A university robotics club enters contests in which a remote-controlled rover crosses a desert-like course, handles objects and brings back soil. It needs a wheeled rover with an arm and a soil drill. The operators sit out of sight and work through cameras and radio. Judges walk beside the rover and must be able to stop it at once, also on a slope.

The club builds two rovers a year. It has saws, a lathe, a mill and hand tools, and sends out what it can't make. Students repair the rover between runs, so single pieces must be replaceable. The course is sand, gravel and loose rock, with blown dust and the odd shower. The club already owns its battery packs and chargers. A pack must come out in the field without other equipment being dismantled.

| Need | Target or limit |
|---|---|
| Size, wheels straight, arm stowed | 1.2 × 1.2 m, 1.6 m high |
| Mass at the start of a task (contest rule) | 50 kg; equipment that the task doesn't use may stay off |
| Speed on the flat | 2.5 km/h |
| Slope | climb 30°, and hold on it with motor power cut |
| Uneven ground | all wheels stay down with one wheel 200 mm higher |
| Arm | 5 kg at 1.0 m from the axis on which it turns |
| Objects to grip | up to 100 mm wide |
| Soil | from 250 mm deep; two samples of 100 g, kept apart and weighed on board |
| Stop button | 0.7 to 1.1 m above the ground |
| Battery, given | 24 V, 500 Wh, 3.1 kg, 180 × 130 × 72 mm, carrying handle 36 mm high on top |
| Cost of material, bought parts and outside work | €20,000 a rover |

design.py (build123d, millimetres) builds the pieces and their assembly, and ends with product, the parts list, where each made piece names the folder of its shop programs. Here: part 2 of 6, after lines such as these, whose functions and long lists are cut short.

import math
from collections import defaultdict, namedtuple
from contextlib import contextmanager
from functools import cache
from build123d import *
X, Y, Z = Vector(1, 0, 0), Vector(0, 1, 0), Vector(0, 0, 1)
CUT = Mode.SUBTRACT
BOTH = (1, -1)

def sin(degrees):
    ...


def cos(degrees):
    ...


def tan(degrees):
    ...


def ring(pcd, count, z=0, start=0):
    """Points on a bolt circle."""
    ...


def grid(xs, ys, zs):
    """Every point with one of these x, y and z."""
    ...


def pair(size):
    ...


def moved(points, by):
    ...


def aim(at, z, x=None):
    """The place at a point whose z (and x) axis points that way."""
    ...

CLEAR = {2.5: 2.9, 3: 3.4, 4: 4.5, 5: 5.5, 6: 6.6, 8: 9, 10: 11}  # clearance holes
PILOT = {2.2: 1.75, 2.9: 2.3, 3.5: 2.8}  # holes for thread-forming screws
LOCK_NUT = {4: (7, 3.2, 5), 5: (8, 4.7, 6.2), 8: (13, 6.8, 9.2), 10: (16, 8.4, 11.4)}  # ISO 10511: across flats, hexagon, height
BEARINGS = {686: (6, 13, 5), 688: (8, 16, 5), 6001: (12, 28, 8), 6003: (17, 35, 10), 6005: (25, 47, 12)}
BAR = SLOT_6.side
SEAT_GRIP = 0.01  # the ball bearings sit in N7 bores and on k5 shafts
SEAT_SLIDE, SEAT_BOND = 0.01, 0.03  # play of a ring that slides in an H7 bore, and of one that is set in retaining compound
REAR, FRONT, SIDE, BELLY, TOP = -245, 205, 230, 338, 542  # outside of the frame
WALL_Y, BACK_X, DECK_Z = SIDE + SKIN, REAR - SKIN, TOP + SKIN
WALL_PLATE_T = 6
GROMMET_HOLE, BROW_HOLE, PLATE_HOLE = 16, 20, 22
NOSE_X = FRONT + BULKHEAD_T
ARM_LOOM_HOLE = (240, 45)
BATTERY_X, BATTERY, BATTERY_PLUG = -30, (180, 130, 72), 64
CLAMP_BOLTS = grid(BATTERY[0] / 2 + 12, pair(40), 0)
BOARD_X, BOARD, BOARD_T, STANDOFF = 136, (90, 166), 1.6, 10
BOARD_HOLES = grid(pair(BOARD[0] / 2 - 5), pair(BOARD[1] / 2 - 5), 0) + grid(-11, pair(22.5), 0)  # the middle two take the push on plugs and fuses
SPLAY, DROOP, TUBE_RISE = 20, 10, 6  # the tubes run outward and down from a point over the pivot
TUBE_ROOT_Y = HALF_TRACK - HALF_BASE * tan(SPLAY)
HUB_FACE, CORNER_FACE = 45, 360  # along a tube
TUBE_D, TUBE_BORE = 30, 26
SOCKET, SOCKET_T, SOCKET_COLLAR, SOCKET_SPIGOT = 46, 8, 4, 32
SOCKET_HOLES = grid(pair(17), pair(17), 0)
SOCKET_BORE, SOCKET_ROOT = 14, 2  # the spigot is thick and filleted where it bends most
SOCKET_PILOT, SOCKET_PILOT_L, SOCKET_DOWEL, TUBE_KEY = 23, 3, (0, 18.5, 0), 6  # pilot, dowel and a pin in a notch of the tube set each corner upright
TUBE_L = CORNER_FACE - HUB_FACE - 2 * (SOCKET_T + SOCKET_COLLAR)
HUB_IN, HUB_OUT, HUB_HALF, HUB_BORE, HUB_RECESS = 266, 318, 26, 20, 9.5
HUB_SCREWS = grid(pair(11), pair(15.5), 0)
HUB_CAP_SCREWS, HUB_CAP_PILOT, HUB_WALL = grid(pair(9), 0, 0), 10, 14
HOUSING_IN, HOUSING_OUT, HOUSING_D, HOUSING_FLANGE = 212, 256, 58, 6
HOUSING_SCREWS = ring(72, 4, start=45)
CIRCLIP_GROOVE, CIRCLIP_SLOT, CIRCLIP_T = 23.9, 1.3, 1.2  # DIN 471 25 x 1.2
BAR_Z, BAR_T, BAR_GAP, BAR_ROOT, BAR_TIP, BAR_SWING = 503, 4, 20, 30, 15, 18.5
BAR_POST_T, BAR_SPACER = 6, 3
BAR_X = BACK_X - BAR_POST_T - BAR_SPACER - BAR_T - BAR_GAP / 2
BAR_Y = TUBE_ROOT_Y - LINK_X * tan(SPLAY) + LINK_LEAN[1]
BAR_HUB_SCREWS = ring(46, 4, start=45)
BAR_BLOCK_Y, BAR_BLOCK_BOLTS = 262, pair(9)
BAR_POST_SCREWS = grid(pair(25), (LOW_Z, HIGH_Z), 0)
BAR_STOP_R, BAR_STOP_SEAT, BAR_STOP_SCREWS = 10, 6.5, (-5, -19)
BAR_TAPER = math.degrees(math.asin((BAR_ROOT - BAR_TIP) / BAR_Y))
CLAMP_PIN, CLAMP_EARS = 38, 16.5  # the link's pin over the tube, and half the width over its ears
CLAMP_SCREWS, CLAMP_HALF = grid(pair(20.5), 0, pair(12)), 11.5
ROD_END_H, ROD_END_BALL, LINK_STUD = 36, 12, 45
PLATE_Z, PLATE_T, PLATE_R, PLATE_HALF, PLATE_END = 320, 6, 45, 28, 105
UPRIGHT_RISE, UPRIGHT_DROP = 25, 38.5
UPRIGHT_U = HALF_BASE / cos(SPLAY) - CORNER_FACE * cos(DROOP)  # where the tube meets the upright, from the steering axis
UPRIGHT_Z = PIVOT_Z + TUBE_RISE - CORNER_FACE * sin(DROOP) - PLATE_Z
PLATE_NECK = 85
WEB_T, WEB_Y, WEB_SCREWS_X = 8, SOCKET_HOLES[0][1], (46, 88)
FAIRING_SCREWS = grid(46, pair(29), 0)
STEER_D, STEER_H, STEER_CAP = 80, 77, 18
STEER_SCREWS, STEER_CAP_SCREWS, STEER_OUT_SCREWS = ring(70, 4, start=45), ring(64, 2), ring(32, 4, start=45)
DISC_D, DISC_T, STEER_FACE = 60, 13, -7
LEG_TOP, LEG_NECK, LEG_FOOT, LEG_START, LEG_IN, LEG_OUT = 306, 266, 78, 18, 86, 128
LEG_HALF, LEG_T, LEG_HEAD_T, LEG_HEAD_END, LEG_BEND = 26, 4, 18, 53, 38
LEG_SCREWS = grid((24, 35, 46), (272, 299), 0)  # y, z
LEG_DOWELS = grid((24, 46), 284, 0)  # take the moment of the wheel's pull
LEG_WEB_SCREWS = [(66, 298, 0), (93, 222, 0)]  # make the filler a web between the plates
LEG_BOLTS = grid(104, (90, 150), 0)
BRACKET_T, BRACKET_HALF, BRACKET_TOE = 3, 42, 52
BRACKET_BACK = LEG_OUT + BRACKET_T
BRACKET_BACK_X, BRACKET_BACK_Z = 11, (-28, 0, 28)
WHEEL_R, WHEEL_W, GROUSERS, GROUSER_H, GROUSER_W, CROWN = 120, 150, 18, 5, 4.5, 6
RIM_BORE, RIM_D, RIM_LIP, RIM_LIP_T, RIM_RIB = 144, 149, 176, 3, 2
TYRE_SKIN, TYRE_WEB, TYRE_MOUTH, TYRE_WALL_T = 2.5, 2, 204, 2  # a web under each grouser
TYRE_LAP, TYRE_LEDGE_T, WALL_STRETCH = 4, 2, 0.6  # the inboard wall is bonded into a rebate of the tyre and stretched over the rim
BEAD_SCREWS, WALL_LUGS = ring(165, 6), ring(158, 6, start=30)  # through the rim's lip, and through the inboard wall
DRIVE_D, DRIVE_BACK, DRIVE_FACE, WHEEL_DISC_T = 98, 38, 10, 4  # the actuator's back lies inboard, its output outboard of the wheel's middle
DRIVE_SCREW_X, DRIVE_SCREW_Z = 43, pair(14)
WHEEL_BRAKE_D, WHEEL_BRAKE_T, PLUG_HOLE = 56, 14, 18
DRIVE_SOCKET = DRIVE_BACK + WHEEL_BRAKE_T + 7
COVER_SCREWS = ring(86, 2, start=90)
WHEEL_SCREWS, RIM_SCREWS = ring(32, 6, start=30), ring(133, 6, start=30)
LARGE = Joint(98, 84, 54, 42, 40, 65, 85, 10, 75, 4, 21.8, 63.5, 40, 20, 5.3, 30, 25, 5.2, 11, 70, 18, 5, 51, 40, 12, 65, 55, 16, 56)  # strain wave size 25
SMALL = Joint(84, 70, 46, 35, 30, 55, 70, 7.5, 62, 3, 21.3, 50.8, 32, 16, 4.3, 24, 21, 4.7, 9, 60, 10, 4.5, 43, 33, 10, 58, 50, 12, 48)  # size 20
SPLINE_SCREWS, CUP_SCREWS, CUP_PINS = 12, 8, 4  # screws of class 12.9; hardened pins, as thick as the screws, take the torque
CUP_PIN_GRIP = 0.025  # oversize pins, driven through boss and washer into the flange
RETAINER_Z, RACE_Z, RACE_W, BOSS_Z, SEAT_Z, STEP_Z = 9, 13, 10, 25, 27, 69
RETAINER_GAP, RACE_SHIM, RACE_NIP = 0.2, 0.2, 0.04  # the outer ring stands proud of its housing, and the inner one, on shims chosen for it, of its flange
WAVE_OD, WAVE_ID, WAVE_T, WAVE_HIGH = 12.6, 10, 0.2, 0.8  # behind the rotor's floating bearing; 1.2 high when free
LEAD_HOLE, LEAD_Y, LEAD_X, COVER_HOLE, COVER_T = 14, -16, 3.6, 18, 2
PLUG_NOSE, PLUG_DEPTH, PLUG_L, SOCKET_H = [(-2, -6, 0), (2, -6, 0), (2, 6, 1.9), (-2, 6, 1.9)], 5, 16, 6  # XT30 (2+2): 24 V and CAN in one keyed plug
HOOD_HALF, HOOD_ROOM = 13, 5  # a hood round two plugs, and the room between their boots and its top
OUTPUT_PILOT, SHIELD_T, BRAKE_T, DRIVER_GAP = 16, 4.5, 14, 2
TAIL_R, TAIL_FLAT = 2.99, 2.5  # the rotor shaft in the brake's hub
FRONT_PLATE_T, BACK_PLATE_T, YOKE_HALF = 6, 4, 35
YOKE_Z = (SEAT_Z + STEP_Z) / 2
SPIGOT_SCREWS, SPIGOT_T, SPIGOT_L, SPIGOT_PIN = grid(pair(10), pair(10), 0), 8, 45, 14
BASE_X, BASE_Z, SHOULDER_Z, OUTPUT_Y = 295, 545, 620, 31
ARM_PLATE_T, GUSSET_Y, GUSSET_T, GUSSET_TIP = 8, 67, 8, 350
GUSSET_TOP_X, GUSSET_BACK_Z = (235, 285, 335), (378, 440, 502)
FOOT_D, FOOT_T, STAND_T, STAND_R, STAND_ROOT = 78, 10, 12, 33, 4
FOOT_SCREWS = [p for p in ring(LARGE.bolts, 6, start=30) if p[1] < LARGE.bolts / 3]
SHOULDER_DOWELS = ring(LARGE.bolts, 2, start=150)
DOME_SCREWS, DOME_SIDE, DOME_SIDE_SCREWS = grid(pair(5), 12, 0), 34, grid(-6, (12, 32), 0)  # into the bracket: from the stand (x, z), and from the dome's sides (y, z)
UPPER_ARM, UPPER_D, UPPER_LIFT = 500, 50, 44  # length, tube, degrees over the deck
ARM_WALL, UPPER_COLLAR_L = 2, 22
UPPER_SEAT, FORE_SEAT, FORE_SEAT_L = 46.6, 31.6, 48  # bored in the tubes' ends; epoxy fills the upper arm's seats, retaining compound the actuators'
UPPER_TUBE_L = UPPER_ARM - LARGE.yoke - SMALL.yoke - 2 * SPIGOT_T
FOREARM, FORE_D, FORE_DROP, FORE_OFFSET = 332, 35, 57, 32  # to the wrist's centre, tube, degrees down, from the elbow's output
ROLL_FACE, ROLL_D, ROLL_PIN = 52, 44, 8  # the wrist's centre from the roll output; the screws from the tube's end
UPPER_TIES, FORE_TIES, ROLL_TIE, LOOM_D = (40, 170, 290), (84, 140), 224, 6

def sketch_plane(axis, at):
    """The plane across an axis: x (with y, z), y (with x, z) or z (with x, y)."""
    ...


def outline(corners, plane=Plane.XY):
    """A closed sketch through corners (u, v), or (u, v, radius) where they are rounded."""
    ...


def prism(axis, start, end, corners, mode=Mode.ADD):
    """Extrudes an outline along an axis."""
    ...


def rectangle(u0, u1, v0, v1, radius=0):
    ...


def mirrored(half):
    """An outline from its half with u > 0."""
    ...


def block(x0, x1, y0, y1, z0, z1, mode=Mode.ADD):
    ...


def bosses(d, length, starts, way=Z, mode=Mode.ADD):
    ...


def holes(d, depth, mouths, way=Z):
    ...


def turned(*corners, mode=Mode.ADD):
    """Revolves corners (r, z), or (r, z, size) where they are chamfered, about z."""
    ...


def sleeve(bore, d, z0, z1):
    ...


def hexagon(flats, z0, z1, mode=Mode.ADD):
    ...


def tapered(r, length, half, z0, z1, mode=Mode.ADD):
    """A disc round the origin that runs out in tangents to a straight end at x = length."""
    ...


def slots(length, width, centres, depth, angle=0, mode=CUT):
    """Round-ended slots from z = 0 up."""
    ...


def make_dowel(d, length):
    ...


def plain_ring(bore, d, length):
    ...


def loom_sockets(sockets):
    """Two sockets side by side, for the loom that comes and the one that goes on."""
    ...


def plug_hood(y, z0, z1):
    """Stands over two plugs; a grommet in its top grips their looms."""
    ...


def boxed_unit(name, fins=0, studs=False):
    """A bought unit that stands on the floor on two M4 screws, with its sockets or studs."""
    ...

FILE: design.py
def make_network_switch():
    return boxed_unit("Network switch")


def make_converter_12_v():
    return boxed_unit("Converter 12 V", fins=7)


def make_converter_5_v():
    return boxed_unit("Converter 5 V")


def make_beacon_driver():
    return boxed_unit("Beacon driver")


def make_can_interface():
    return boxed_unit("CAN interface")


def make_contactor():
    return boxed_unit("Contactor", studs=True)


def make_main_fuse():
    return boxed_unit("Main fuse", studs=True)


def make_inertial_unit():
    return boxed_unit("Inertial unit")


def make_shuttle_driver():
    return boxed_unit("Shuttle driver")


@cache
def make_battery():
    length, width, height = BATTERY
    with BuildPart() as pack:
        prism("z", 0, height, rectangle(-length / 2, length / 2, -width / 2, width / 2, 5))
        block(BATTERY_PLUG - 6, BATTERY_PLUG + 6, -11, 11, height, height + 10)  # XT90 socket
        prism("y", -10, 10, mirrored([(54, height), (54, height + 36, 14)]))  # carrying handle
        prism("y", -10, 10, mirrored([(48, height), (48, height + 30, 8)]), CUT)
    return pack.part


@cache
def make_battery_clamp():
    end, half, height = BATTERY[0] / 2, BATTERY[1] / 2, BATTERY[2]
    with BuildPart() as clamp:
        block(end - 16, end + 3.3, -half - 3.3, half + 3.3, 0, height + 3)
        block(end + 3, end + 19, -50, 50, 0, 5)
        block(end - 16, end + 0.3, -half - 0.3, half + 0.3, 0, height, CUT)
        prism("x", end, end + 4, rectangle(-48, 48, 16, height - 12, 8), CUT)
        holes(CLEAR[4], 5, CLAMP_BOLTS)
    return clamp.part


@cache
def make_power_board():
    with BuildPart() as board:
        prism("z", 0, BOARD_T, rectangle(-BOARD[0] / 2, BOARD[0] / 2, -BOARD[1] / 2, BOARD[1] / 2))
        holes(3.2, BOARD_T, BOARD_HOLES)
    return board.part


# ---- Rockers: y outboard, the origin on the pivot's axis in the middle of the rover
def tube_place(end, along=0):
    """On a rocker tube's axis (end: 1 toward +x), z along it and y up."""
    way = Vector(end * cos(SPLAY) * cos(DROOP), sin(SPLAY) * cos(DROOP), -sin(DROOP))
    return aim(Vector(0, TUBE_ROOT_Y, TUBE_RISE) + way * along, way, Z.cross(way))


def across(points, y):
    """Points of a flat pattern (x, z), laid on the plane at y."""
    return [(p[0], y, p[1]) for p in points]


@cache
def make_pivot_housing():
    """Along z from its inner end; two 6005 bearings stand against the shoulder between them."""
    _, d, width = BEARINGS[6005]
    length, seat, r = HOUSING_OUT - HOUSING_IN, WALL_Y + WALL_PLATE_T - HOUSING_IN, HOUSING_D / 2
    d -= SEAT_GRIP
    with BuildPart() as housing:
        turned((d / 2, 0, 0.5), (r, 0, 1), (r, seat), (42, seat, 0.5), (42, seat + HOUSING_FLANGE, 0.5), (r, seat + HOUSING_FLANGE), (r, length, 1), (d / 2, length, 0.5),
               (d / 2, length - width), (21.5, length - width), (21.5, width), (d / 2, width))
        holes(CLEAR[5], HOUSING_FLANGE, moved(HOUSING_SCREWS, Z * seat))
    return housing.part


@cache
def make_pivot_shaft():
    """Hollow for the looms; z = 0 at the inner bearing's inner face."""
    r, shoulder, face = (BEARINGS[6005][0] + SEAT_GRIP) / 2, HOUSING_OUT - HOUSING_IN, HUB_IN - HOUSING_IN
    with BuildPart() as shaft:
        turned((8.5, -5, 0.5), (r, -5, 0.8), (r, -CIRCLIP_SLOT), (CIRCLIP_GROOVE / 2, -CIRCLIP_SLOT), (CIRCLIP_GROOVE / 2, 0), (r, 0), (r, shoulder), (15, shoulder),
               (15, shoulder + 2), (24.5, shoulder + 2, 0.5), (24.5, face, 0.5), (HUB_BORE / 2 - 0.02, face), (HUB_BORE / 2 - 0.02, face + 3, 0.4), (8.5, face + 3))
        holes(5, face - shoulder - 2, moved(HUB_SCREWS, Z * face), -Z)
    return shaft.part


@cache
def make_pivot_circlip():
    with BuildPart() as clip:
        sleeve(CIRCLIP_GROOVE, 29.9, 0, CIRCLIP_T)
        block(-4.5, 4.5, 12.5, 16.3, 0, CIRCLIP_T)
        block(-1, 1, 0, 17, 0, CIRCLIP_T, CUT)
    return clip.part


@cache
def make_rocker_hub():
    with BuildPart() as hub:
        prism("y", HUB_IN, HUB_OUT, mirrored([(0, HUB_HALF + 3, 40), (62, HUB_HALF - 6), (62, -HUB_HALF - 2), (0, -HUB_HALF + 1, 40)]))
        for end in BOTH:
            face = Plane(tube_place(end, HUB_FACE))
            split(bisect_by=face, keep=Keep.BOTTOM)
            holes(4, 15, [face.from_local_coords(p) for p in SOCKET_HOLES], -face.z_dir)
            holes(14, HUB_FACE - 4, [face.origin], -face.z_dir)
            holes(SOCKET_PILOT, SOCKET_PILOT_L + 0.5, [face.origin], -face.z_dir)
            holes(3, 6, [face.from_local_coords(SOCKET_DOWEL)], -face.z_dir)
        holes(HUB_BORE, HUB_OUT - HUB_IN - HUB_WALL, [(0, HUB_IN, 0)], Y)
        holes(HUB_CAP_PILOT, HUB_WALL, [(0, HUB_OUT, 0)], -Y)
        holes(CLEAR[5], HUB_OUT - HUB_IN, across(HUB_SCREWS, HUB_IN), Y)
        holes(9, HUB_RECESS, across(HUB_SCREWS, HUB_OUT), -Y)
        holes(3, 10, across(HUB_CAP_SCREWS, HUB_OUT), -Y)
    return hub.part


@cache
def make_hub_cap():
    with BuildPart() as cap:
        turned((0, -3), (HUB_CAP_PILOT / 2 - 0.2, -3, 0.5), (HUB_CAP_PILOT / 2 - 0.2, 0), (24, 0), (24, 3, 1), (0, 3))
        holes(CLEAR[3], 3, HUB_CAP_SCREWS)
    return cap.part


@cache
def make_tube_socket():
    """Its key lies at the side, where the rocker's load doesn't stretch the spigot."""
    neck, pilot, spigot = SOCKET_T + SOCKET_COLLAR, SOCKET_PILOT / 2 - 0.1, TUBE_BORE / 2 - 0.1
    bore, end = SOCKET_BORE / 2, neck + SOCKET_SPIGOT
    with BuildPart() as socket:
        prism("z", 0, SOCKET_T, rectangle(-SOCKET / 2, SOCKET / 2, -SOCKET / 2, SOCKET / 2, 5))
        turned((0, -SOCKET_PILOT_L), (pilot, -SOCKET_PILOT_L, 0.4), (pilot, 0), (16, 0), (16, neck), (spigot, neck), (spigot, end, 1), (0, end))
        fillet(socket.edges().filter_by(GeomType.CIRCLE).filter_by_position(Axis.Z, neck - 0.1, neck + 0.1).sort_by(SortBy.RADIUS)[0], SOCKET_ROOT)
        turned((0, -SOCKET_PILOT_L), (10, -SOCKET_PILOT_L), (bore, SOCKET_T), (bore, neck + TUBE_KEY + 2), (10.5, end), (0, end), mode=CUT)
        holes(CLEAR[4], SOCKET_T, SOCKET_HOLES)
        holes(3, SOCKET_T, [SOCKET_DOWEL])
        holes(3, spigot - bore + 1, [(spigot, 0, neck + TUBE_KEY)], -X)
    return socket.part


@cache
def make_rocker_tube():
    inner, outer, clear = TUBE_BORE / 2, TUBE_D / 2, SOCKET_ROOT - 0.4
    with BuildPart() as tube:
        turned((inner, 0, clear), (outer, 0), (outer, TUBE_L), (inner, TUBE_L, clear))
        for end, s in zip((0, TUBE_L), BOTH):
            prism("x", 0, s * TUBE_D, rectangle(-1.53, 1.53, end - TUBE_KEY - 2.5, end + TUBE_KEY + 2.5, 1.5), CUT)
    return tube.part


@cache
def make_tube_gusset():
    """Under the tube, at the corner's upright, whose face is z = 0."""
    neck = SOCKET_T + SOCKET_COLLAR + 0.3
    with BuildPart() as gusset:
        prism("x", -8, 8, [(-11, -neck), (-SOCKET / 2 - 0.3, -neck), (-SOCKET / 2 - 0.3, -0.3), (-UPRIGHT_DROP, -0.3), (-UPRIGHT_DROP, -6), (-18, -42), (-11, -42)])
        holes(TUBE_D + 0.1, 60, [(0, 0, 0)], -Z)
    return gusset.part


def clamp_pin(s):
    """On a link's pin, whose x lies parallel to the rocker's axis."""
    return Pos(0, CLAMP_PIN) * Rot(0, s * SPLAY, 0)


def clamp_half(side=None):
    """Half of the clamp on a rocker tube, which lies along z; the halves stand 1 apart, and the upper one has ears."""
    ear = [(CLAMP_HALF - CLAMP_PIN, -13), (13, -13, 12), (13, 13, 12), (CLAMP_HALF - CLAMP_PIN, 13)]
    with BuildPart() as half:
        prism("z", -20, 20, mirrored([(26, 0.5), (26, CLAMP_HALF, 2), (CLAMP_EARS, CLAMP_HALF), (CLAMP_EARS, 20, 0 if side else 8)]))
        if side:
            pin = Plane(clamp_pin(side))
            for x in (BAR_GAP / 2, -CLAMP_EARS):
                extrude(pin.location * outline(ear, sketch_plane("x", x)), CLAMP_EARS - BAR_GAP / 2, dir=pin.x_dir)
            holes(8.1, 2 * CLAMP_EARS, [pin.origin - pin.x_dir * CLAMP_EARS], pin.x_dir)
        Hole(TUBE_D / 2)
        holes(CLEAR[4], CLAMP_HALF, CLAMP_SCREWS, Y)
    return half.part


@cache
def make_left_link_clamp():
    return clamp_half(1)


@cache
def make_right_link_clamp():
    return clamp_half(-1)


@cache
def make_clamp_cap():
    return clamp_half()


@cache
def make_rod_end():
    with BuildPart() as eye:
        bosses(22, 9, [(0, -4.5, 0)], Y)
        turned((0, -9), (4, -9), (6.25, -15), (6.25, -ROD_END_H), (0, -ROD_END_H))
        hexagon(14, -ROD_END_H, 5 - ROD_END_H)
        Sphere(7.97, mode=CUT)
        holes(8, 16, [(0, 0, -ROD_END_H)])
    return eye.part


@cache
def make_rod_end_ball():
    with BuildPart() as ball:
        Sphere(7.94)
        Box(20, 20, ROD_END_BALL, mode=Mode.INTERSECT)
        Hole(4)
    return ball.part


def make_ball_spacer():
    return plain_ring(8.2, 10.4, (BAR_GAP - ROD_END_BALL) / 2)


@cache
def make_link_stud():
    with BuildPart() as stud:
        bosses(8, LINK_STUD, [(0, 0, 0)], -Z)
    return stud.part


@cache
def make_bar_plate():
    """One of the two plates of the differential bar, which lies along x."""
    with BuildPart() as plate:
        with BuildSketch():
            with BuildLine():
                root, tip = (BAR_ROOT * sin(BAR_TAPER), BAR_ROOT * cos(BAR_TAPER)), (BAR_Y + BAR_TIP * sin(BAR_TAPER), BAR_TIP * cos(BAR_TAPER))
                for s in BOTH:
                    ThreePointArc((-root[0], s * root[1]), (0, s * BAR_ROOT), (root[0], s * root[1]))
                    ThreePointArc((s * tip[0], tip[1]), (s * (BAR_Y + BAR_TIP), 0), (s * tip[0], -tip[1]))
                    for v in BOTH:
                        Line((s * root[0], v * root[1]), (s * tip[0], v * tip[1]))
            make_face()
        extrude(amount=BAR_T)
        for length, width, x in ((76, 14, 320), (90, 20, 195), (90, 26, 92)):
            slots(length, width, [(x, 0), (-x, 0)], BAR_T)
        holes(34.2, BAR_T, [(0, 0, 0)])
        holes(8.1, BAR_T, grid(pair(BAR_Y), 0, 0))
        holes(CLEAR[4], BAR_T, BAR_HUB_SCREWS + grid(pair(BAR_BLOCK_Y), BAR_BLOCK_BOLTS, 0))
    return plate.part


@cache
def make_bar_hub():
    _, d, width = BEARINGS[6001]
    half, end = BAR_GAP / 2, BAR_GAP / 2 + BAR_T
    d -= SEAT_GRIP
    with BuildPart() as hub:
        turned((d / 2, -end, 0.4), (17, -end, 0.4), (17, -half), (27, -half, 0.5), (27, half, 0.5), (17, half), (17, end, 0.4), (d / 2, end, 0.4),
               (d / 2, end - width), (12.5, end - width), (12.5, width - end), (d / 2, width - end))
        holes(4, BAR_GAP, moved(BAR_HUB_SCREWS, Z * -half))
    return hub.part


@cache
def make_bar_block():
    with BuildPart() as spacer:
        prism("z", -BAR_GAP / 2, BAR_GAP / 2, rectangle(-9, 9, -19, 19, 3))
        holes(CLEAR[4], BAR_GAP, grid(0, BAR_BLOCK_BOLTS, -BAR_GAP / 2))
    return spacer.part


def make_bar_spacer():
    return plain_ring(12.2, 16, BAR_SPACER)


def make_bar_sleeve():
    return plain_ring(12.2, 16, BAR_GAP + 2 * BAR_T - 2 * BEARINGS[6001][2])


@cache
def make_bar_post():
    with BuildPart() as post:
        prism("z", 0, BAR_POST_T, mirrored([(35, BELLY, 3), (35, BELLY + BAR, 3), (16, 385, 20), (16, 450, 20), (35, 495, 20), (35, TOP, 3)]))
        holes(CLEAR[4], BAR_POST_T, BAR_POST_SCREWS)
        holes(12, BAR_POST_T, [(0, BAR_Z, 0)])
    return post.part


@cache
def make_bar_stop():
    reach = BACK_X - BAR_X + BAR_GAP / 2 + BAR_T
    with BuildPart() as stop:
        bosses(2 * BAR_STOP_R, reach, [(0, 0, 0)])
        prism("x", -BAR_STOP_R + 1, BAR_STOP_R - 1, [(0, 0), (-34, 0), (-34, 8), (-10, reach), (0, reach)])
        holes(CLEAR[5], reach, grid(0, BAR_STOP_SCREWS, 0))
        for y in BAR_STOP_SCREWS:
            prism("z", BAR_STOP_SEAT, reach, [(u, v + y) for u, v, _ in ring((LOCK_NUT[5][0] + 0.3) / cos(30), 6)], CUT)
    return stop.part


# ---- Corners
def upright():
    """On the upright's outer face, where the tube meets it; z points up the tube and y up the face."""
    return aim((UPRIGHT_U, 0, UPRIGHT_Z), (cos(DROOP), 0, sin(DROOP)), Y)


def plate_plan(z0, z1, inset=0, mode=Mode.ADD):
    """The outline of the corner plate from above."""
    with BuildPart() as plan:
        tapered(PLATE_R - inset, PLATE_NECK, PLATE_HALF - inset, z0, z1)
        block(PLATE_NECK, PLATE_END, inset - PLATE_HALF, PLATE_HALF - inset, z0, z1)
    add(plan.part, mode=mode)


@cache
def make_corner_plate():
    with BuildPart() as plate:
        plate_plan(0, PLATE_T)
        holes(46, PLATE_T, [(0, 0, 0)])
        holes(CLEAR[4], PLATE_T, STEER_SCREWS + FAIRING_SCREWS + grid(WEB_SCREWS_X, pair(WEB_Y), 0))
    return plate.part


@cache
def make_corner_upright():  # a piece of its own, since 7075 takes no tight bend
    with BuildPart() as plate:
        prism("z", 0, PLATE_T, mirrored([(PLATE_HALF, -UPRIGHT_DROP, 1), (PLATE_HALF, UPRIGHT_RISE, 2)]))
        holes(CLEAR[4], PLATE_T, SOCKET_HOLES)
        holes(3, PLATE_T, [SOCKET_DOWEL])
        Hole(SOCKET_PILOT / 2)
    return plate.part


@cache
def make_corner_web():
    """Takes the socket's screws through the upright, and two from under the plate."""
    inward, up = Vector(-cos(DROOP), -sin(DROOP)), Vector(-sin(DROOP), cos(DROOP))
    seat = Vector(UPRIGHT_U, UPRIGHT_Z) + inward * PLATE_T
    heel, top, toe = seat + up * (PLATE_T - seat.Y) / up.Y, seat + up * (WEB_Y + 5.5), WEB_SCREWS_X[0] - 5
    with BuildPart() as web:
        prism("z", 0, WEB_T, [(toe, PLATE_T), (heel.X, heel.Y), (top.X, top.Y), (*tuple(top + inward * 13)[:2], 3), (toe, PLATE_T + 14, 3)])
        holes(20, WEB_T, [(69, 28, 0)])
        holes(4, 9, grid(WEB_SCREWS_X, PLATE_T, WEB_T / 2), Y)
        holes(4, 9, [seat + up * v + Z * WEB_T / 2 for v in pair(WEB_Y)], inward)
    return web.part


@cache
def make_corner_fairing():
    def roof(drop):
        return [(-50, PLATE_T), (110, PLATE_T), (110, 77 - drop), (22, 52 - drop), (-50, 52 - drop)]

    with BuildPart() as room:
        plate_plan(PLATE_T, 80, inset=2)
        prism("y", -50, 50, roof(2), Mode.INTERSECT)
        holes(STEER_D + 4.6, 80, [(0, 0, 0)])
        block(-50, 18, -50, 50, 0, 80, CUT)
        holes(9, 16, FAIRING_SCREWS)
        for x, y, _ in FAIRING_SCREWS:
            block(x - 2, x + 2, y, 2 * y, 0, 16, CUT)
    with BuildPart() as fairing:
        plate_plan(PLATE_T, 80)
        prism("y", -50, 50, roof(0), Mode.INTERSECT)
        split(bisect_by=Plane(upright()).offset(-PLATE_T - 0.3), keep=Keep.BOTTOM)
        add(room.part, mode=CUT)
        holes(STEER_D + 0.6, 80, [(0, 0, 0)])
        holes(12, 40, [(54, 0, 40)])
        prism("y", -PLATE_R, PLATE_R, rectangle(66, 74, PLATE_T + 3.5, PLATE_T + 6.5, 1.2), CUT)  # drains
        holes(PILOT[3.5], 16, FAIRING_SCREWS)
    return fairing.part


@cache
def make_steering_actuator():
    """Stands on z = 0, with its output below."""
    with BuildPart() as case:
        turned((22.2, 0), (STEER_D / 2, 0, 0.5), (STEER_D / 2, STEER_H, 0.5), (0, STEER_H), (0, 6.2), (22.2, 6.2))
        block(-12, 12, -6, 6, STEER_H, STEER_H + 7)  # power and CAN sockets
        holes(4, 9, STEER_SCREWS)
        holes(3, 8, moved(STEER_CAP_SCREWS, Z * STEER_H), -Z)
    return case.part


@cache
def make_steering_output():
    with BuildPart() as output:
        turned((0, STEER_FACE - 3), (10, STEER_FACE - 3, 0.5), (10, STEER_FACE), (22, STEER_FACE), (22, 6), (0, 6))
        holes(5, 11, moved(STEER_OUT_SCREWS, Z * STEER_FACE))
    return output.part

@cache
def make_steering_cap():
    r = STEER_D / 2
    with BuildPart() as cap:
        turned((0, 0), (r, 0), (r, STEER_CAP, 1.5), (0, STEER_CAP))
        prism("z", 0, STEER_CAP - 1.5, rectangle(-15, 15, 20, r + 12, 5))
        holes(STEER_D - 4, STEER_CAP - 2, [(0, 0, 0)])
        block(-13, 13, 20, r + 10, 0, STEER_CAP - 3.5, CUT)
        bosses(10, STEER_CAP - 1, STEER_CAP_SCREWS)
        holes(CLEAR[3], STEER_CAP, STEER_CAP_SCREWS)
        holes(6.5, 4, moved(STEER_CAP_SCREWS, Z * (STEER_CAP - 4)))
        prism("y", r + 9, r + 13, mirrored([(5.5, 0), (5.5, 13.5, 5)]), CUT)  # open notches: the cap goes on over the plugged leads
        prism("x", -16, 16, [(r - 1.5, 0), (r + 7.5, 0), (r + 7.5, 11.5, 4), (r - 1.5, 11.5, 4)], CUT)
    return cap.part


@cache
def make_steering_disc():
    with BuildPart() as disc:
        turned((5, -3), (7.98, -3, 0.5), (7.98, 0), (DISC_D / 2, 0, 0.5), (DISC_D / 2, DISC_T, 0.5), (10.02, DISC_T, 0.4), (10.02, DISC_T - 3.5), (5, DISC_T - 3.5))
        holes(CLEAR[5], DISC_T, STEER_OUT_SCREWS)
    return disc.part


@cache
def make_leg_head():
    low = LEG_TOP - LEG_HEAD_T
    with BuildPart() as head:
        with BuildSketch(Plane.XY.offset(low)) as plan:
            Circle(DISC_D / 2)
            with Locations((0, LEG_HEAD_END / 2)):
                Rectangle(2 * LEG_HALF, LEG_HEAD_END)
            fillet(plan.vertices().filter_by_position(Axis.Y, 5, 25), 7)
        extrude(amount=LEG_HEAD_T)
        for s in BOTH:
            block(s * (LEG_HALF - 8), s * LEG_HALF, -4, LEG_HEAD_END, LEG_NECK, low)
            holes(3, 8, upright_at(s * LEG_HALF, LEG_SCREWS), X * -s)
            holes(6, 8, upright_at(s * LEG_HALF, LEG_DOWELS), X * -s)
        holes(16, LEG_HEAD_T, [(0, 0, low)])
        holes(CLEAR[5], LEG_HEAD_T, moved(STEER_OUT_SCREWS, Z * low))
        holes(24, LEG_HEAD_T - 3, [(0, 38, low)])  # pockets
        holes(11, LEG_HEAD_T - 3, [p for p in ring(43, 4, LEG_TOP) if p[1] < 1], -Z)
    return head.part


def leg_corners(start, inset=0):
    return [(start, LEG_TOP - inset), (LEG_OUT - inset, LEG_TOP - inset, LEG_BEND + LEG_TOP - LEG_NECK - 4 - inset), (LEG_OUT - inset, LEG_FOOT + inset),
            (LEG_IN + inset, LEG_FOOT + inset), (LEG_IN + inset, LEG_NECK + inset, LEG_BEND + inset), (start, LEG_NECK + inset)]


@cache
def make_leg_plate():
    with BuildPart() as plate:
        prism("z", 0, LEG_T, leg_corners(LEG_START))
        with BuildSketch():
            with BuildLine(mode=Mode.PRIVATE):
                middle = CenterArc((LEG_IN - LEG_BEND, LEG_NECK - LEG_BEND), 60, 10, 34)
            SlotArc(middle, 9)
        extrude(amount=LEG_T, mode=CUT)
        slots(36, 9, [((LEG_IN + LEG_OUT) / 2, 186)], LEG_T, 90)
        holes(CLEAR[3], LEG_T, LEG_SCREWS)
        holes(6, LEG_T, LEG_DOWELS)
        holes(CLEAR[4], LEG_T, LEG_WEB_SCREWS)
        holes(CLEAR[5], LEG_T, LEG_BOLTS)
    return plate.part


@cache
def make_leg_filler():
    bolts = [(-LEG_HALF, y, z) for y, z, _ in LEG_BOLTS]
    with BuildPart() as filler:
        prism("x", -LEG_HALF, LEG_HALF, leg_corners(LEG_START, 1))
        prism("x", -LEG_HALF, LEG_HALF, leg_corners(LEG_START, 3.5), CUT)
        block(-30, 30, 0, LEG_HEAD_END + 0.3, LEG_NECK - 5, LEG_TOP + 1, CUT)
        block(-LEG_HALF, LEG_HALF, LEG_HEAD_END + 0.3, LEG_HEAD_END + 2.5, LEG_NECK + 2, LEG_TOP - 2)
        block(-18, 18, LEG_OUT - 2, BRACKET_BACK, WHEEL_R - 36, WHEEL_R + 36)
        for s in BOTH:
            block(s * 7.5, s * 18, LEG_OUT - 9, BRACKET_BACK, WHEEL_R - 36, WHEEL_R + 36)  # the wheel's lead passes between them with its plug on
            bosses(9, 12, upright_at(s * LEG_HALF, LEG_WEB_SCREWS), X * -s)
            holes(PILOT[3.5], 12, upright_at(s * LEG_HALF, LEG_WEB_SCREWS), X * -s)
        bosses(12, 2 * LEG_HALF, bolts, X)
        for _, y, z in bolts:
            block(-LEG_HALF, LEG_HALF, LEG_IN + 2, y, z - 1.5, z + 1.5)
        holes(CLEAR[5], 2 * LEG_HALF, bolts, X)
        holes(PILOT[3.5], 12, grid(pair(BRACKET_BACK_X), BRACKET_BACK, [WHEEL_R + z for z in BRACKET_BACK_Z]), -Y)
        holes(PLUG_HOLE, 24, [(0, 108, 255)], Y + Z)
        holes(PLUG_HOLE, 8, [(0, LEG_IN - 1, WHEEL_R)], Y)
    return filler.part


@cache
def make_motor_bracket():
    """A Z of sheet, from the back of the leg to the back of the wheel actuator; z = 0 on the axle."""
    t, side = BRACKET_T, LEG_HALF + LEG_T
    with BuildPart() as bracket:
        prism("z", -BRACKET_HALF, BRACKET_HALF, [(0.5, BRACKET_BACK), (side, BRACKET_BACK, t), (side, DRIVE_BACK, 2 * t), (BRACKET_TOE, DRIVE_BACK), (BRACKET_TOE, DRIVE_BACK + t),
                                                 (side + t, DRIVE_BACK + t, t), (side + t, BRACKET_BACK + t, 2 * t), (0.5, BRACKET_BACK + t)])
        holes(CLEAR[4], t, grid(BRACKET_BACK_X, BRACKET_BACK, BRACKET_BACK_Z) + grid(DRIVE_SCREW_X, DRIVE_BACK, DRIVE_SCREW_Z), Y)
        holes(CLEAR[5], t, [(side, y, z - WHEEL_R) for y, z, _ in LEG_BOLTS], X)
    return bracket.part


# The wheel's pieces: z outboard, from the middle of the wheel
def drive_screws():
    return grid(pair(DRIVE_SCREW_X), DRIVE_SCREW_Z, -DRIVE_BACK) + moved(COVER_SCREWS, Z * -DRIVE_BACK)


@cache
def make_wheel_actuator():
    with BuildPart() as case:
        turned((0, -DRIVE_BACK), (DRIVE_D / 2, -DRIVE_BACK, 0.5), (DRIVE_D / 2, 6, 2), (22.2, 6), (22.2, -2.2), (0, -2.2))
        bosses(WHEEL_BRAKE_D, WHEEL_BRAKE_T, [(0, 0, -DRIVE_BACK)], -Z)  # the brake on the rotor's tail
        block(-10, 10, -6, 6, -DRIVE_SOCKET, -DRIVE_BACK)  # power and CAN sockets
        holes(4, 9, drive_screws())
    return case.part


@cache
def make_wheel_output():
    with BuildPart() as output:
        turned((0, -2), (22, -2), (22, DRIVE_FACE), (10, DRIVE_FACE), (10, DRIVE_FACE + 3, 0.5), (0, DRIVE_FACE + 3))
        holes(4, 11, moved(WHEEL_SCREWS, Z * DRIVE_FACE), -Z)
    return output.part


@cache
def make_motor_cover():
    back, hole = -DRIVE_SOCKET - 6, PLUG_HOLE / 2
    depth = -back - DRIVE_BACK
    with BuildPart() as cover:
        revolve(outline([(hole, back), (57, back, 10), (57, -4), (55, -4), (55, back + 2, 8), (hole, back + 2)], Plane.XZ), Axis.Z)
        bosses(12, depth - 1, moved(COVER_SCREWS, Z * -DRIVE_BACK), -Z)
        for s in BOTH:
            block(s * (LEG_HALF + LEG_T - 0.5), s * 60, -BRACKET_HALF - 0.6, BRACKET_HALF + 0.6, back, 0.5 - DRIVE_BACK, CUT)
        holes(CLEAR[4], depth, moved(COVER_SCREWS, Z * back))
        holes(8.5, depth - 4, moved(COVER_SCREWS, Z * back))
    return cover.part


@cache
def make_wheel_disc():
    t = WHEEL_DISC_T
    with BuildPart() as disc:
        bosses(RIM_BORE - 0.6, t, [(0, 0, 0)])
        for k in range(6):
            turn = Rot(0, 0, 60 * k)
            extrude(turn * outline([(24, 0, 5), (56, -20, 5), (56, 20, 5)]), t, mode=CUT)
            extrude(turn * Rot(0, 0, 30) * outline([(46, 0, 2), (60, -9, 2), (60, 9, 2)]), t, mode=CUT)
        holes(20.2, t, [(0, 0, 0)])
        holes(CLEAR[4], t, WHEEL_SCREWS + RIM_SCREWS)
    return disc.part


@cache
def make_wheel_cap():
    with BuildPart() as cap:
        bosses(44, 3, [(0, 0, 0)])
        bosses(7, 3, ring(45, 12))
        holes(CLEAR[4], 3, WHEEL_SCREWS)
    return cap.part


@cache
def make_rim():
    """Each pair of ribs keys one web of the tyre."""
    half, inner, outer = WHEEL_W / 2, RIM_BORE / 2, RIM_D / 2
    start, end = TYRE_WALL_T - half, half - RIM_LIP_T
    with BuildPart() as rim:
        turned((inner, -half, 0.8), (outer, -half, 0.4), (outer, end), (RIM_LIP / 2, end), (RIM_LIP / 2, half), (inner, half, 2),
               (inner, DRIVE_FACE), (61, DRIVE_FACE), (61, 0), (inner, 0))
        with Locations((0, 0, (start + end) / 2)), PolarLocations(outer + RIM_RIB / 2 - 0.5, GROUSERS), Locations(*grid(0, pair(TYRE_WEB / 2 + 0.9), 0)):
            Box(RIM_RIB + 1, 1.5, end - start)
        bosses(10, 10, moved(WALL_LUGS, Z * start))
        holes(PILOT[3.5], DRIVE_FACE, RIM_SCREWS)
        holes(PILOT[2.9], 10, moved(WALL_LUGS, Z * start))
        holes(CLEAR[3], RIM_LIP_T, moved(BEAD_SCREWS, Z * end))
    return rim.part


def tread(lift, edge):
    """The face between the wheel's bore and its crowned tread, raised by lift, out to z = edge on each side."""
    r = WHEEL_R - GROUSER_H + lift
    with BuildSketch(Plane.XZ) as sketch:
        with BuildLine():
            ThreePointArc((r - CROWN, -edge), (r, 0), (r - CROWN, edge))
            Polyline((r - CROWN, edge), (RIM_D / 2 + 0.1, edge), (RIM_D / 2 + 0.1, -edge), (r - CROWN, -edge))
        make_face()
        if lift <= 0:
            fillet(sketch.vertices().group_by(Axis.X)[-1], 7 + lift)
    return sketch.sketch


@cache
def tyre_room():
    """The hollow of a tyre, open on its inboard side."""
    half, seat = WHEEL_W / 2, RIM_LIP_T + TYRE_SKIN
    with BuildPart() as room:
        revolve(tread(-TYRE_SKIN, half - TYRE_SKIN), Axis.Z)
        holes(2 * WHEEL_R, TYRE_WALL_T + TYRE_LEDGE_T, [(0, 0, -half)])
        bosses(TYRE_MOUTH, 2 * TYRE_SKIN, [(0, 0, -half)])
        bosses(TYRE_MOUTH + 2 * TYRE_LAP, TYRE_WALL_T, [(0, 0, -half)])
        bosses(RIM_D + 1, WHEEL_W - seat, [(0, 0, -half)])
        holes(RIM_LIP + 2 * TYRE_SKIN, seat, [(0, 0, half - seat)])
    return room.part


@cache
def make_tyre():
    half, seat = WHEEL_W / 2, WHEEL_W / 2 - RIM_LIP_T
    with BuildPart() as bars:
        with PolarLocations(WHEEL_R - 6, GROUSERS):
            Box(16, GROUSER_W, WHEEL_W - 8)
        for k in range(GROUSERS):
            with Locations(Rot(0, 0, (k + 0.5) * 360 / GROUSERS) * Pos(WHEEL_R - 6, 0, 22 if k % 2 else -22)):
                Box(16, 2 * WHEEL_R * tan(180 / GROUSERS) - GROUSER_W + 2, GROUSER_W)
        revolve(tread(GROUSER_H, half), Axis.Z, mode=Mode.INTERSECT)
    with BuildPart() as room:
        add(tyre_room())
        with Locations((0, 0, TYRE_WALL_T)), PolarLocations((RIM_D / 2 + WHEEL_R) / 2, GROUSERS):
            Box(WHEEL_R - RIM_D / 2 - 0.2, TYRE_WEB, WHEEL_W, mode=CUT)
        holes(7.5, 11, moved(BEAD_SCREWS, Z * seat), -Z)
    with BuildPart() as tyre:
        revolve(tread(0, half), Axis.Z)
        add(bars.part)
        add(room.part, mode=CUT)
        holes(RIM_LIP + 0.4, RIM_LIP_T, [(0, 0, seat)])
        holes(RIM_D + 2 * RIM_RIB + 0.6, TYRE_SKIN, [(0, 0, seat)], -Z)
        holes(11, TYRE_SKIN, moved(WALL_LUGS, Z * seat), -Z)  # the rim's lugs pass here
        holes(PILOT[2.9], 11, moved(BEAD_SCREWS, Z * seat), -Z)
    return tyre.part


@cache
def make_tyre_wall():
    with BuildPart() as wall:
        sleeve(RIM_D - WALL_STRETCH, TYRE_MOUTH + 2 * TYRE_LAP - 0.4, 0, TYRE_WALL_T)
        holes(CLEAR[3], TYRE_WALL_T, WALL_LUGS)
    return wall.part


# ---- Arm joints
def levels(j):
    """Along a joint: the circular spline's two faces, the stator's seat and the motor housing's end."""
    seat = BOSS_Z + j.cup
    stator = seat + j.width + j.lead_in
    return seat, seat + j.width, stator, stator + j.stack + j.winding + 2


def brake_z(j):
    return levels(j)[3] + SHIELD_T


def plate_screws(j, z=0):
    return ring((j.od + j.nose) / 2, 6, z, 30)


def cover_screws(j, z=0):
    return ring(j.stator + 7, 3, z, 30)


def shield_screws(j, z=0):
    return ring(j.stator + 7, 3, z, 90)


def plate_dowels(j, z=0):
    return ring((j.od + j.nose) / 2, 2, z)


def output_dowels(j, z=0):
    return ring(j.bolts, 2, z)


def cup_pins(j, z=0):
    return ring(j.boss_pcd, CUP_PINS, z, 180 / CUP_SCREWS)


def cover_end(j):
    return brake_z(j) + BRAKE_T + DRIVER_GAP + 7.5 + COVER_T


def hood_end(j):
    return brake_z(j) + BRAKE_T + DRIVER_GAP + BOARD_T + SOCKET_H + PLUG_L + HOOD_ROOM + COVER_T


def yoke_screws(j, z=0):
    return grid(j.yoke - 7, (-17, 0, 17), z)


def yoke_dowels(j, z=0):
    return grid(j.yoke - 7, pair(28), z)


def brake_screws(j, z=0):
    return ring(j.brake - 6, 3, z, 90)


def hub_screws(j):
    """The wave generator's two set screws: a point on its axis, and their ways out."""
    return Z * (j.width + j.hub_h - 2.5), (X, Y)


def race_middle(j):
    return (j.bore + j.race) / 2


@cache
def make_output_flange(j):
    """Carries the crossed roller bearing's inner ring, the flexspline, and the rotor's front bearing, which slides against a wave washer."""
    _, d, width = BEARINGS[686]
    shoulder, back, top = RACE_Z - RACE_SHIM, RACE_Z + RACE_W - RACE_NIP, BOSS_Z + width
    seat, bore, floor = (j.bore - SEAT_BOND) / 2, (d + SEAT_SLIDE) / 2, BOSS_Z - WAVE_HIGH
    with BuildPart() as flange:
        turned((0, -2), (OUTPUT_PILOT / 2 - 0.02, -2, 0.4), (OUTPUT_PILOT / 2 - 0.02, 0), (j.head / 2, 0, 1), (j.head / 2, RACE_Z - 0.5), (j.bore / 2 + 4, RACE_Z - 0.5),
               (j.bore / 2 + 4, shoulder), (seat, shoulder), (seat, back, 0.5), (j.pilot / 2 - 0.01, back), (j.pilot / 2 - 0.01, top, 0.3), (bore, top, 0.3),
               (bore, floor), (4.5, floor), (4.5, BOSS_Z - 2), (0, BOSS_Z - 2))
        holes(5, 10.5, ring(j.bolts, 6, start=30))
        holes(6, 7.5, output_dowels(j))
        holes(j.screw, 11, ring(j.boss_pcd, CUP_SCREWS, back), -Z)
        holes(j.screw, 10, cup_pins(j, back), -Z)
    return flange.part


def race_shim(j):
    """Bore and diameter of its DIN 988 shim."""
    return j.bore, {40: 50, 30: 42}[j.bore]


def make_race_shim(j):
    return plain_ring(*race_shim(j), RACE_SHIM)


@cache
def make_retainer(j):
    seal, top = j.head / 2 + 3.5, RACE_Z - RETAINER_Z
    with BuildPart() as retainer:
        turned((seal, 0, 0.3), (j.nose / 2, 0, 0.8), (j.nose / 2, top), (j.head / 2 + 0.5, top), (j.head / 2 + 0.5, 3), (seal, 3))
        holes(CLEAR[j.screw], top, ring(j.pcd, SPLINE_SCREWS))
    return retainer.part


@cache
def make_lip_seal(j):
    r, squeeze = j.head / 2, 0.4
    with BuildPart() as seal:
        turned((r - squeeze, 0.6), (r + 1.5, 0), (r + 3.5, 0), (r + 3.5, 3), (r + 1, 3), (r + 1, 1.8), (r - squeeze, 1.2))
    return seal.part


@cache
def make_gear_housing(j):
    seat, _, _, _ = levels(j)
    lip, room, back = seat + j.width / 2 - 0.25, round(j.pitch + 2.2) / 2, RACE_Z + RACE_W
    face, bore, ledge = RACE_Z + RETAINER_GAP, (j.race + SEAT_BOND) / 2, j.race / 2 - 3
    with BuildPart() as housing:
        turned((bore, face, 0.4), (j.nose / 2, face, 0.5), (j.nose / 2, SEAT_Z), (j.od / 2, SEAT_Z, 0.4), (j.od / 2, lip), (j.spline / 2, lip, 0.4), (j.spline / 2, seat),
               (room, seat), (room, BOSS_Z + room - ledge), (ledge, BOSS_Z), (ledge, back), (bore, back))
        holes(CLEAR[j.screw], seat - RACE_Z, ring(j.pcd, SPLINE_SCREWS, RACE_Z))
        holes(3, 10, plate_screws(j, SEAT_Z))
        holes(4, 6.5, plate_dowels(j, SEAT_Z))
    return housing.part


@cache
def make_race_washer(j):
    with BuildPart() as washer:
        sleeve(j.pilot + 0.4, j.bore + 8, 0, BOSS_Z - RACE_Z - RACE_W)
        holes(CLEAR[j.screw], 2, ring(j.boss_pcd, CUP_SCREWS))
        holes(j.screw, 2, cup_pins(j))
    return washer.part


@cache
def make_motor_housing(j):
    _, top, stator, end = levels(j)
    lip, r = top - j.width / 2 + 0.25, j.stator / 2
    with BuildPart() as housing:
        turned((j.spline / 2, lip, 0.4), (j.od / 2, lip), (j.od / 2, STEP_Z, 0.4), (r + 7, STEP_Z), (r + 7, end, 0.5), (r + 0.025, end, 0.5), (r + 0.025, stator),
               (r - 2, stator), (r - 2, top), (j.spline / 2, top))
        holes(j.screw, j.lead_in - 2.5, ring(j.pcd, SPLINE_SCREWS, top))
        holes(3, 10, cover_screws(j, end) + shield_screws(j, end), -Z)
    return housing.part


@cache
def make_end_shield(j):
    """On z = 0 it closes the motor housing; its bearing locates the rotor, and the brake stands on its back."""
    _, d, width = BEARINGS[688]
    r, bore = j.stator / 2, (d + SEAT_BOND) / 2
    with BuildPart() as shield:
        turned((bore, -1.5, 0.3), (r, -1.5, 0.4), (r, 0), (r + 7, 0), (r + 7, SHIELD_T, 0.5), (6.5, SHIELD_T), (6.5, width - 1.5), (bore, width - 1.5))
        holes(CLEAR[3], SHIELD_T, cover_screws(j) + shield_screws(j))
        holes(3, SHIELD_T + 1.5, brake_screws(j, -1.5))
        holes(4.5, SHIELD_T + 1.5, [(j.brake / 2 + 2.5, 0, -1.5)])  # phase and Hall leads
    return shield.part


@cache
def make_rotor_shaft(j):
    seat, top, stator, end = levels(j)
    hub, drum, front, tail = top + j.hub_h, j.rotor / 2 - 0.015, BOSS_Z + BEARINGS[686][2], brake_z(j) + BRAKE_T
    first, second = ((BEARINGS[number][0] + SEAT_GRIP / 2) / 2 for number in (686, 688))
    with BuildPart() as shaft:
        turned((0, BOSS_Z), (first, BOSS_Z, 0.3), (first, front), (3.7, front), (3.7, seat - 1), (j.shaft / 2 - 0.005, seat - 1, 0.3), (j.shaft / 2 - 0.005, hub), (8, hub), (8, stator - 2),
               (drum + 1.5, stator - 2), (drum + 1.5, stator), (drum, stator), (drum, stator + j.stack, 0.5), (5.25, stator + j.stack), (5.25, end - 1.5), (second, end - 1.5),
               (second, end + 3.5, 0.3), (TAIL_R, end + 3.5), (TAIL_R, tail, 0.3), (0, tail))
        block(TAIL_FLAT, 4, -4, 4, brake_z(j), tail, CUT)
        holes(j.rotor // 4 - 2, j.stack + 2, ring(j.rotor // 2 + 8, 6, stator - 2, 45))  # less weight and inertia
    return shaft.part


@cache
def make_joint_cover(j):
    start, seat, r = STEP_Z + BACK_PLATE_T, brake_z(j), j.stator / 2 + 7.2
    end = cover_end(j)
    with BuildPart() as cover:
        revolve(outline([(r, start), (r + 3, start), (r + 3, end, 4), (0, end), (0, end - COVER_T), (r, end - COVER_T, 2)], Plane.XZ), Axis.Z)
        bosses(9, end - seat - 1, cover_screws(j, seat))
        holes(CLEAR[3], 30, cover_screws(j, seat))
        holes(6, 30, cover_screws(j, seat + 4))
        plug_hood(LEAD_Y, end - COVER_T, hood_end(j))
    return cover.part


@cache
def make_cover_grommet():
    """Seals a joint's two leads; it is slit, so that they go in with their plugs on, and its hole squeezes the slit shut."""
    r = COVER_HOLE / 2 + 0.04
    with BuildPart() as grommet:
        turned((0, -1.5), (r + 1.5, -1.5), (r + 1.5, 0), (r, 0), (r, COVER_T), (r + 1.5, COVER_T), (r + 1.5, COVER_T + 1.5), (0, COVER_T + 1.5))
        holes(6.1, COVER_T + 3, grid(pair(LEAD_X), 0, -1.5))
    return grommet.part


def make_inner_race(j):
    return plain_ring(j.bore, race_middle(j) - 0.4, RACE_W)


def make_outer_race(j):
    return plain_ring(race_middle(j), j.race, RACE_W)


@cache
def make_circular_spline(j):
    with BuildPart() as spline:
        sleeve(j.pitch + 0.1, j.spline, 0, j.width)
        holes(CLEAR[j.screw], j.width, ring(j.pcd, SPLINE_SCREWS))
    return spline.part


@cache
def make_flexspline(j):
    r, top = j.pitch / 2 - 0.2, j.cup + j.width
    with BuildPart() as cup:
        turned((j.pilot / 2, 0), (j.boss / 2, 0), (j.boss / 2, 0.5), (r - 3, 0.5), (r - 0.4, 3), (r - 0.4, j.cup - 1), (r, j.cup), (r, top), (r - 1.2, top), (r - 1.2, 3.4),
               (r - 3.4, 1.3), (j.boss / 2, 1.3), (j.boss / 2, j.boss_t), (j.pilot / 2, j.boss_t))
        holes(CLEAR[j.screw], j.boss_t, ring(j.boss_pcd, CUP_SCREWS))
        holes(j.screw + CUP_PIN_GRIP - 0.005, j.boss_t, cup_pins(j))
    return cup.part


def make_cup_pin(j):
    return make_dowel(j.screw + CUP_PIN_GRIP, j.boss_screw)


@cache
def make_wave_generator(j):
    r, top = j.pitch / 2 - 1.55, j.width + j.hub_h
    with BuildPart() as plug:
        turned((j.shaft / 2, 0), (r, 0), (r, j.width - 0.3), (r - 2, j.width - 0.3), (r - 2, j.width - 2), (r - 6, j.width - 2), (r - 6, j.width - 0.3),
               (j.hub / 2, j.width - 0.3), (j.hub / 2, top), (j.shaft / 2, top))
        centre, ways = hub_screws(j)
        for way in ways:
            holes(j.screw, j.hub / 2, [centre], way)
    return plug.part


@cache
def make_stator(j):
    with BuildPart() as stator:
        sleeve(j.gap, j.stator, 0, j.stack)
        sleeve(j.gap + 1, j.stator - 6, -j.winding, j.stack + j.winding)
    return stator.part


def make_rotor(j):
    return plain_ring(j.rotor, j.gap - 1.2, j.stack)


@cache
def make_brake(j):
    r = j.brake / 2
    with BuildPart() as brake:
        turned((r - 5.7, 0), (r, 0), (r, BRAKE_T), (6, BRAKE_T), (6, 3.7), (r - 5.7, 3.7))
        bosses(5.6, DRIVER_GAP, brake_screws(j, BRAKE_T))
        holes(3.2, BRAKE_T + DRIVER_GAP, brake_screws(j))
    return brake.part


@cache
def make_brake_disc(j):
    with BuildPart() as disc:
        turned((3, 0.3), (j.brake / 2 - 6, 0.3), (j.brake / 2 - 6, 3.5), (5.5, 3.5), (5.5, 9), (3, 9))
        block(TAIL_FLAT + 0.03, 3.5, -2, 2, 0.3, 9)
    return disc.part


@cache
def make_encoder_magnet():
    with BuildPart() as magnet:
        bosses(6, 1, [(0, 0, 0)])
    return magnet.part


DRIVER_SOCKETS = Pos(0, LEAD_Y, BOARD_T + SOCKET_H)


@cache
def make_joint_driver():
    with BuildPart() as driver:
        bosses(57, BOARD_T, [(0, 0, 0)])
        block(-2.5, 2.5, -2.5, 2.5, -0.6, 0)  # the encoder chip faces the magnet
        bosses(20, 3.4, [(0, 5, BOARD_T)])  # the cell that keeps its count of turns
        for x, y, _ in grid(pair(15), (-3, 4, 11), 0):
            block(x - 2.5, x + 2.5, y - 3, y + 3, BOARD_T, BOARD_T + 1)
        block(-7, 7, LEAD_Y - 7, LEAD_Y + 7, BOARD_T, BOARD_T + SOCKET_H)
        loom_sockets(DRIVER_SOCKETS)
        holes(3.2, BOARD_T, brake_screws(SMALL) + brake_screws(LARGE))
    return driver.part


@cache
def make_front_plate(j):
    with BuildPart() as plate:
        tapered(j.od / 2 + 2, j.yoke, YOKE_HALF, 0, FRONT_PLATE_T)
        Hole(j.nose / 2 + 0.15)
        holes(CLEAR[3], FRONT_PLATE_T, plate_screws(j))
        holes(CLEAR[4], FRONT_PLATE_T, yoke_screws(j))
        holes(6, FRONT_PLATE_T, yoke_dowels(j))
        holes(4, FRONT_PLATE_T, plate_dowels(j))
    return plate.part


@cache
def make_back_plate(j):
    with BuildPart() as plate:
        tapered(j.od / 2 + 1, j.yoke, YOKE_HALF, 0, BACK_PLATE_T)
        Hole(j.stator / 2 + 7.15)
        holes(CLEAR[4], BACK_PLATE_T, yoke_screws(j))
    return plate.part


@cache
def make_yoke(j):
    """Fills the room between a joint's two plates and carries the arm's tube."""
    with BuildPart() as yoke:
        tapered(j.od / 2 + 1, j.yoke, YOKE_HALF, SEAT_Z, STEP_Z)
        block(-j.od, j.od / 4, -j.od, j.od, SEAT_Z, STEP_Z, CUT)
        Hole(j.od / 2 + 0.4)
        holes(4, 13, yoke_screws(j, SEAT_Z))
        holes(6, 9, yoke_dowels(j, SEAT_Z))
        holes(4, 13, yoke_screws(j, STEP_Z), -Z)
        holes(5, 13, [(j.yoke, y, YOKE_Z + z) for y, z, _ in SPIGOT_SCREWS], -X)
    return yoke.part


# ---- Arm
@cache
def make_arm_plate():
    with BuildPart() as plate:
        prism("z", 0, ARM_PLATE_T, rectangle(NOSE_X + 6 - BASE_X, GUSSET_TIP - BASE_X, -GUSSET_Y - 9, GUSSET_Y + 9, 6))
        Hole(LARGE.nose / 2 + 0.15)
        holes(CLEAR[3], ARM_PLATE_T, plate_screws(LARGE))
        holes(4, ARM_PLATE_T, plate_dowels(LARGE))
        holes(CLEAR[5], ARM_PLATE_T, grid([x - BASE_X for x in GUSSET_TOP_X], pair(GUSSET_Y), 0))
        prism("z", 0, ARM_PLATE_T, rectangle(-73, -54, -26, 26, 6), CUT)
        holes(PLATE_HOLE, ARM_PLATE_T, [(ARM_LOOM_HOLE[0] - BASE_X, y, 0) for y in pair(ARM_LOOM_HOLE[1])])
    return plate.part


@cache
def make_arm_gusset():
    top, low = BASE_Z - SEAT_Z, GUSSET_BACK_Z[0] - 12
    with BuildPart() as gusset:
        prism("z", 0, GUSSET_T, [(NOSE_X, low), (NOSE_X + 22, low, 5), (GUSSET_TIP, top - 22, 5), (GUSSET_TIP, top), (NOSE_X, top)])
        prism("z", 0, GUSSET_T, [(NOSE_X + 22, low + 26, 6), (GUSSET_TIP - 22, top - 21, 6), (NOSE_X + 22, top - 21, 6)], CUT)
        holes(5, 15, grid(GUSSET_TOP_X, top, GUSSET_T / 2), -Y)
        holes(5, 16, grid(NOSE_X, GUSSET_BACK_Z, GUSSET_T / 2), X)
    return gusset.part


@cache
def make_shoulder_stand():
    """Foot and upright in one piece; it stands on the base's flange at z = 0."""
    r, axis, face = FOOT_D / 2, SHOULDER_Z - BASE_Z, OUTPUT_Y - STAND_T
    with BuildPart() as cheek:
        tapered(STAND_R, axis - FOOT_T - STAND_ROOT, r, 0, STAND_T)
    with BuildPart() as stand:
        block(-r, r, 0, OUTPUT_Y, 0, FOOT_T)
        block(-r, r, face - STAND_ROOT, OUTPUT_Y, 0, FOOT_T + STAND_ROOT)
        holes(2 * STAND_ROOT, FOOT_D, [(-r, face - STAND_ROOT, FOOT_T + STAND_ROOT)], X)  # the root's fillet
        add(aim((0, OUTPUT_Y, axis), -Y, -Z) * cheek.part)
        bosses(FOOT_D, FOOT_T, [(0, 0, 0)])
        block(-r, r, OUTPUT_Y, r, 0, FOOT_T, CUT)
        holes(OUTPUT_PILOT + 0.2, FOOT_T, [(0, 0, 0)])
        holes(CLEAR[5], FOOT_T, FOOT_SCREWS)
        holes(6, FOOT_T, output_dowels(LARGE))
        for d, z, points in ((OUTPUT_PILOT + 0.2, axis, [(0, 0)]), (CLEAR[5], axis, ring(LARGE.bolts, 6)), (6, axis, SHOULDER_DOWELS), (CLEAR[4], FOOT_T, DOME_SCREWS)):
            holes(d, STAND_T, moved(across(points, face), Z * z), Y)
    return stand.part


DOME_ROWS = ((0, 35, 55), (25, 35, 54), (50, 34, 47), (68, 32, 38), (82, 27, 26), (92, 18, 14), (97, 8, 5))  # height, half width, depth


@cache
def make_shoulder_dome():
    """Covers the stand, whose face is y = 0."""
    with BuildPart() as dome:
        for wall, mode in ((0, Mode.ADD), (2.2, CUT)):
            for k, (z, half, depth) in enumerate(DOME_ROWS):
                with BuildSketch(Plane.XY.offset(z - wall * k / 6)):
                    Ellipse(half - wall * (1 - k / 12), depth - wall * (1 - k / 12))
            loft(mode=mode)
        block(-40, 40, 0, 60, -1, 100, CUT)
        prism("x", -40, 40, [(0, 0), (0, STAND_ROOT), (-STAND_ROOT, 0)], CUT)
        for s in BOTH:
            seats = upright_at(s * DOME_SIDE, DOME_SIDE_SCREWS)
            bosses(8, 3.8, seats, X * -s)
            holes(6.2, 2, seats, X * s)
            holes(CLEAR[3], 4, seats, X * -s)
    return dome.part


@cache
def make_dome_bracket():
    half = DOME_SIDE - 4
    with BuildPart() as bracket:
        prism("y", -11, 0, mirrored([(half, 7), (half, 37), (half - 8, 37), (half - 8, 17, 3)]))
        holes(PILOT[3.5], 11, across(DOME_SCREWS, 0), -Y)
        for s in BOTH:
            holes(PILOT[2.9], 8, upright_at(s * half, DOME_SIDE_SCREWS), X * -s)
    return bracket.part


@cache
def make_arm_spigot():
    end, thin, r = SPIGOT_T + SPIGOT_L, SPIGOT_T + SPIGOT_PIN + 6, UPPER_SEAT / 2 - 0.05
    with BuildPart() as spigot:
        turned((6, 0), (27, 0, 0.5), (27, SPIGOT_T, 1), (r, SPIGOT_T), (r, end, 1), (r - 2, end, 0.3), (r - 2, thin + 2.5), (18.75, thin), (18.75, 6), (6, 6))
        holes(CLEAR[5], 6, SPIGOT_SCREWS)
        for way in (X, Y):
            holes(4, UPPER_D, [way * -UPPER_D / 2 + Z * (SPIGOT_T + SPIGOT_PIN)], way)
    return spigot.part


@cache
def make_upper_arm_tube():
    with BuildPart() as tube:
        sleeve(UPPER_D - 2 * ARM_WALL, UPPER_D, 0, UPPER_TUBE_L)
        holes(UPPER_SEAT, SPIGOT_L + 1, grid(0, 0, (0, UPPER_TUBE_L - SPIGOT_L - 1)))
        for way in (X, Y):
            holes(CLEAR[4], UPPER_D + 2, [way * (-UPPER_D / 2 - 1) + Z * z for z in (SPIGOT_PIN, UPPER_TUBE_L - SPIGOT_PIN)], way)
    return tube.part


@cache
def make_upper_arm_collar():
    with BuildPart() as collar:
        turned((UPPER_D / 2 + 0.1, 0, 0.3), (UPPER_D / 2 + ARM_WALL, 0), (UPPER_D / 2 + ARM_WALL, UPPER_COLLAR_L, 0.8), (UPPER_D / 2 + 0.1, UPPER_COLLAR_L, 0.3))
        for way in (X, Y):
            holes(CLEAR[4], 2 * UPPER_D, [way * -UPPER_D + Z * SPIGOT_PIN], way)
    return collar.part


@cache
def make_upper_arm_tie():
    return loom_tie(UPPER_D, LOOM_D + 0.4)


@cache
def make_forearm_tie():
    return loom_tie(FORE_D, LOOM_D + 0.4)


@cache
def make_roll_tie():
    return loom_tie(ROLL_D, LOOM_D + 0.4)


def loom_tie(d, half):
    """Round a tube and the looms that lie on its +x side."""
    with BuildPart() as tie:
        tapered(d / 2 + 1.2, d / 2 + LOOM_D + 1.2, half + 0.6, 0, 3.6)
        tapered(d / 2, d / 2 + LOOM_D, half, 0, 3.6, CUT)
        block(-3, 3, -d / 2 - 5, -d / 2 - 0.5, -0.7, 4.3)
    return tie.part
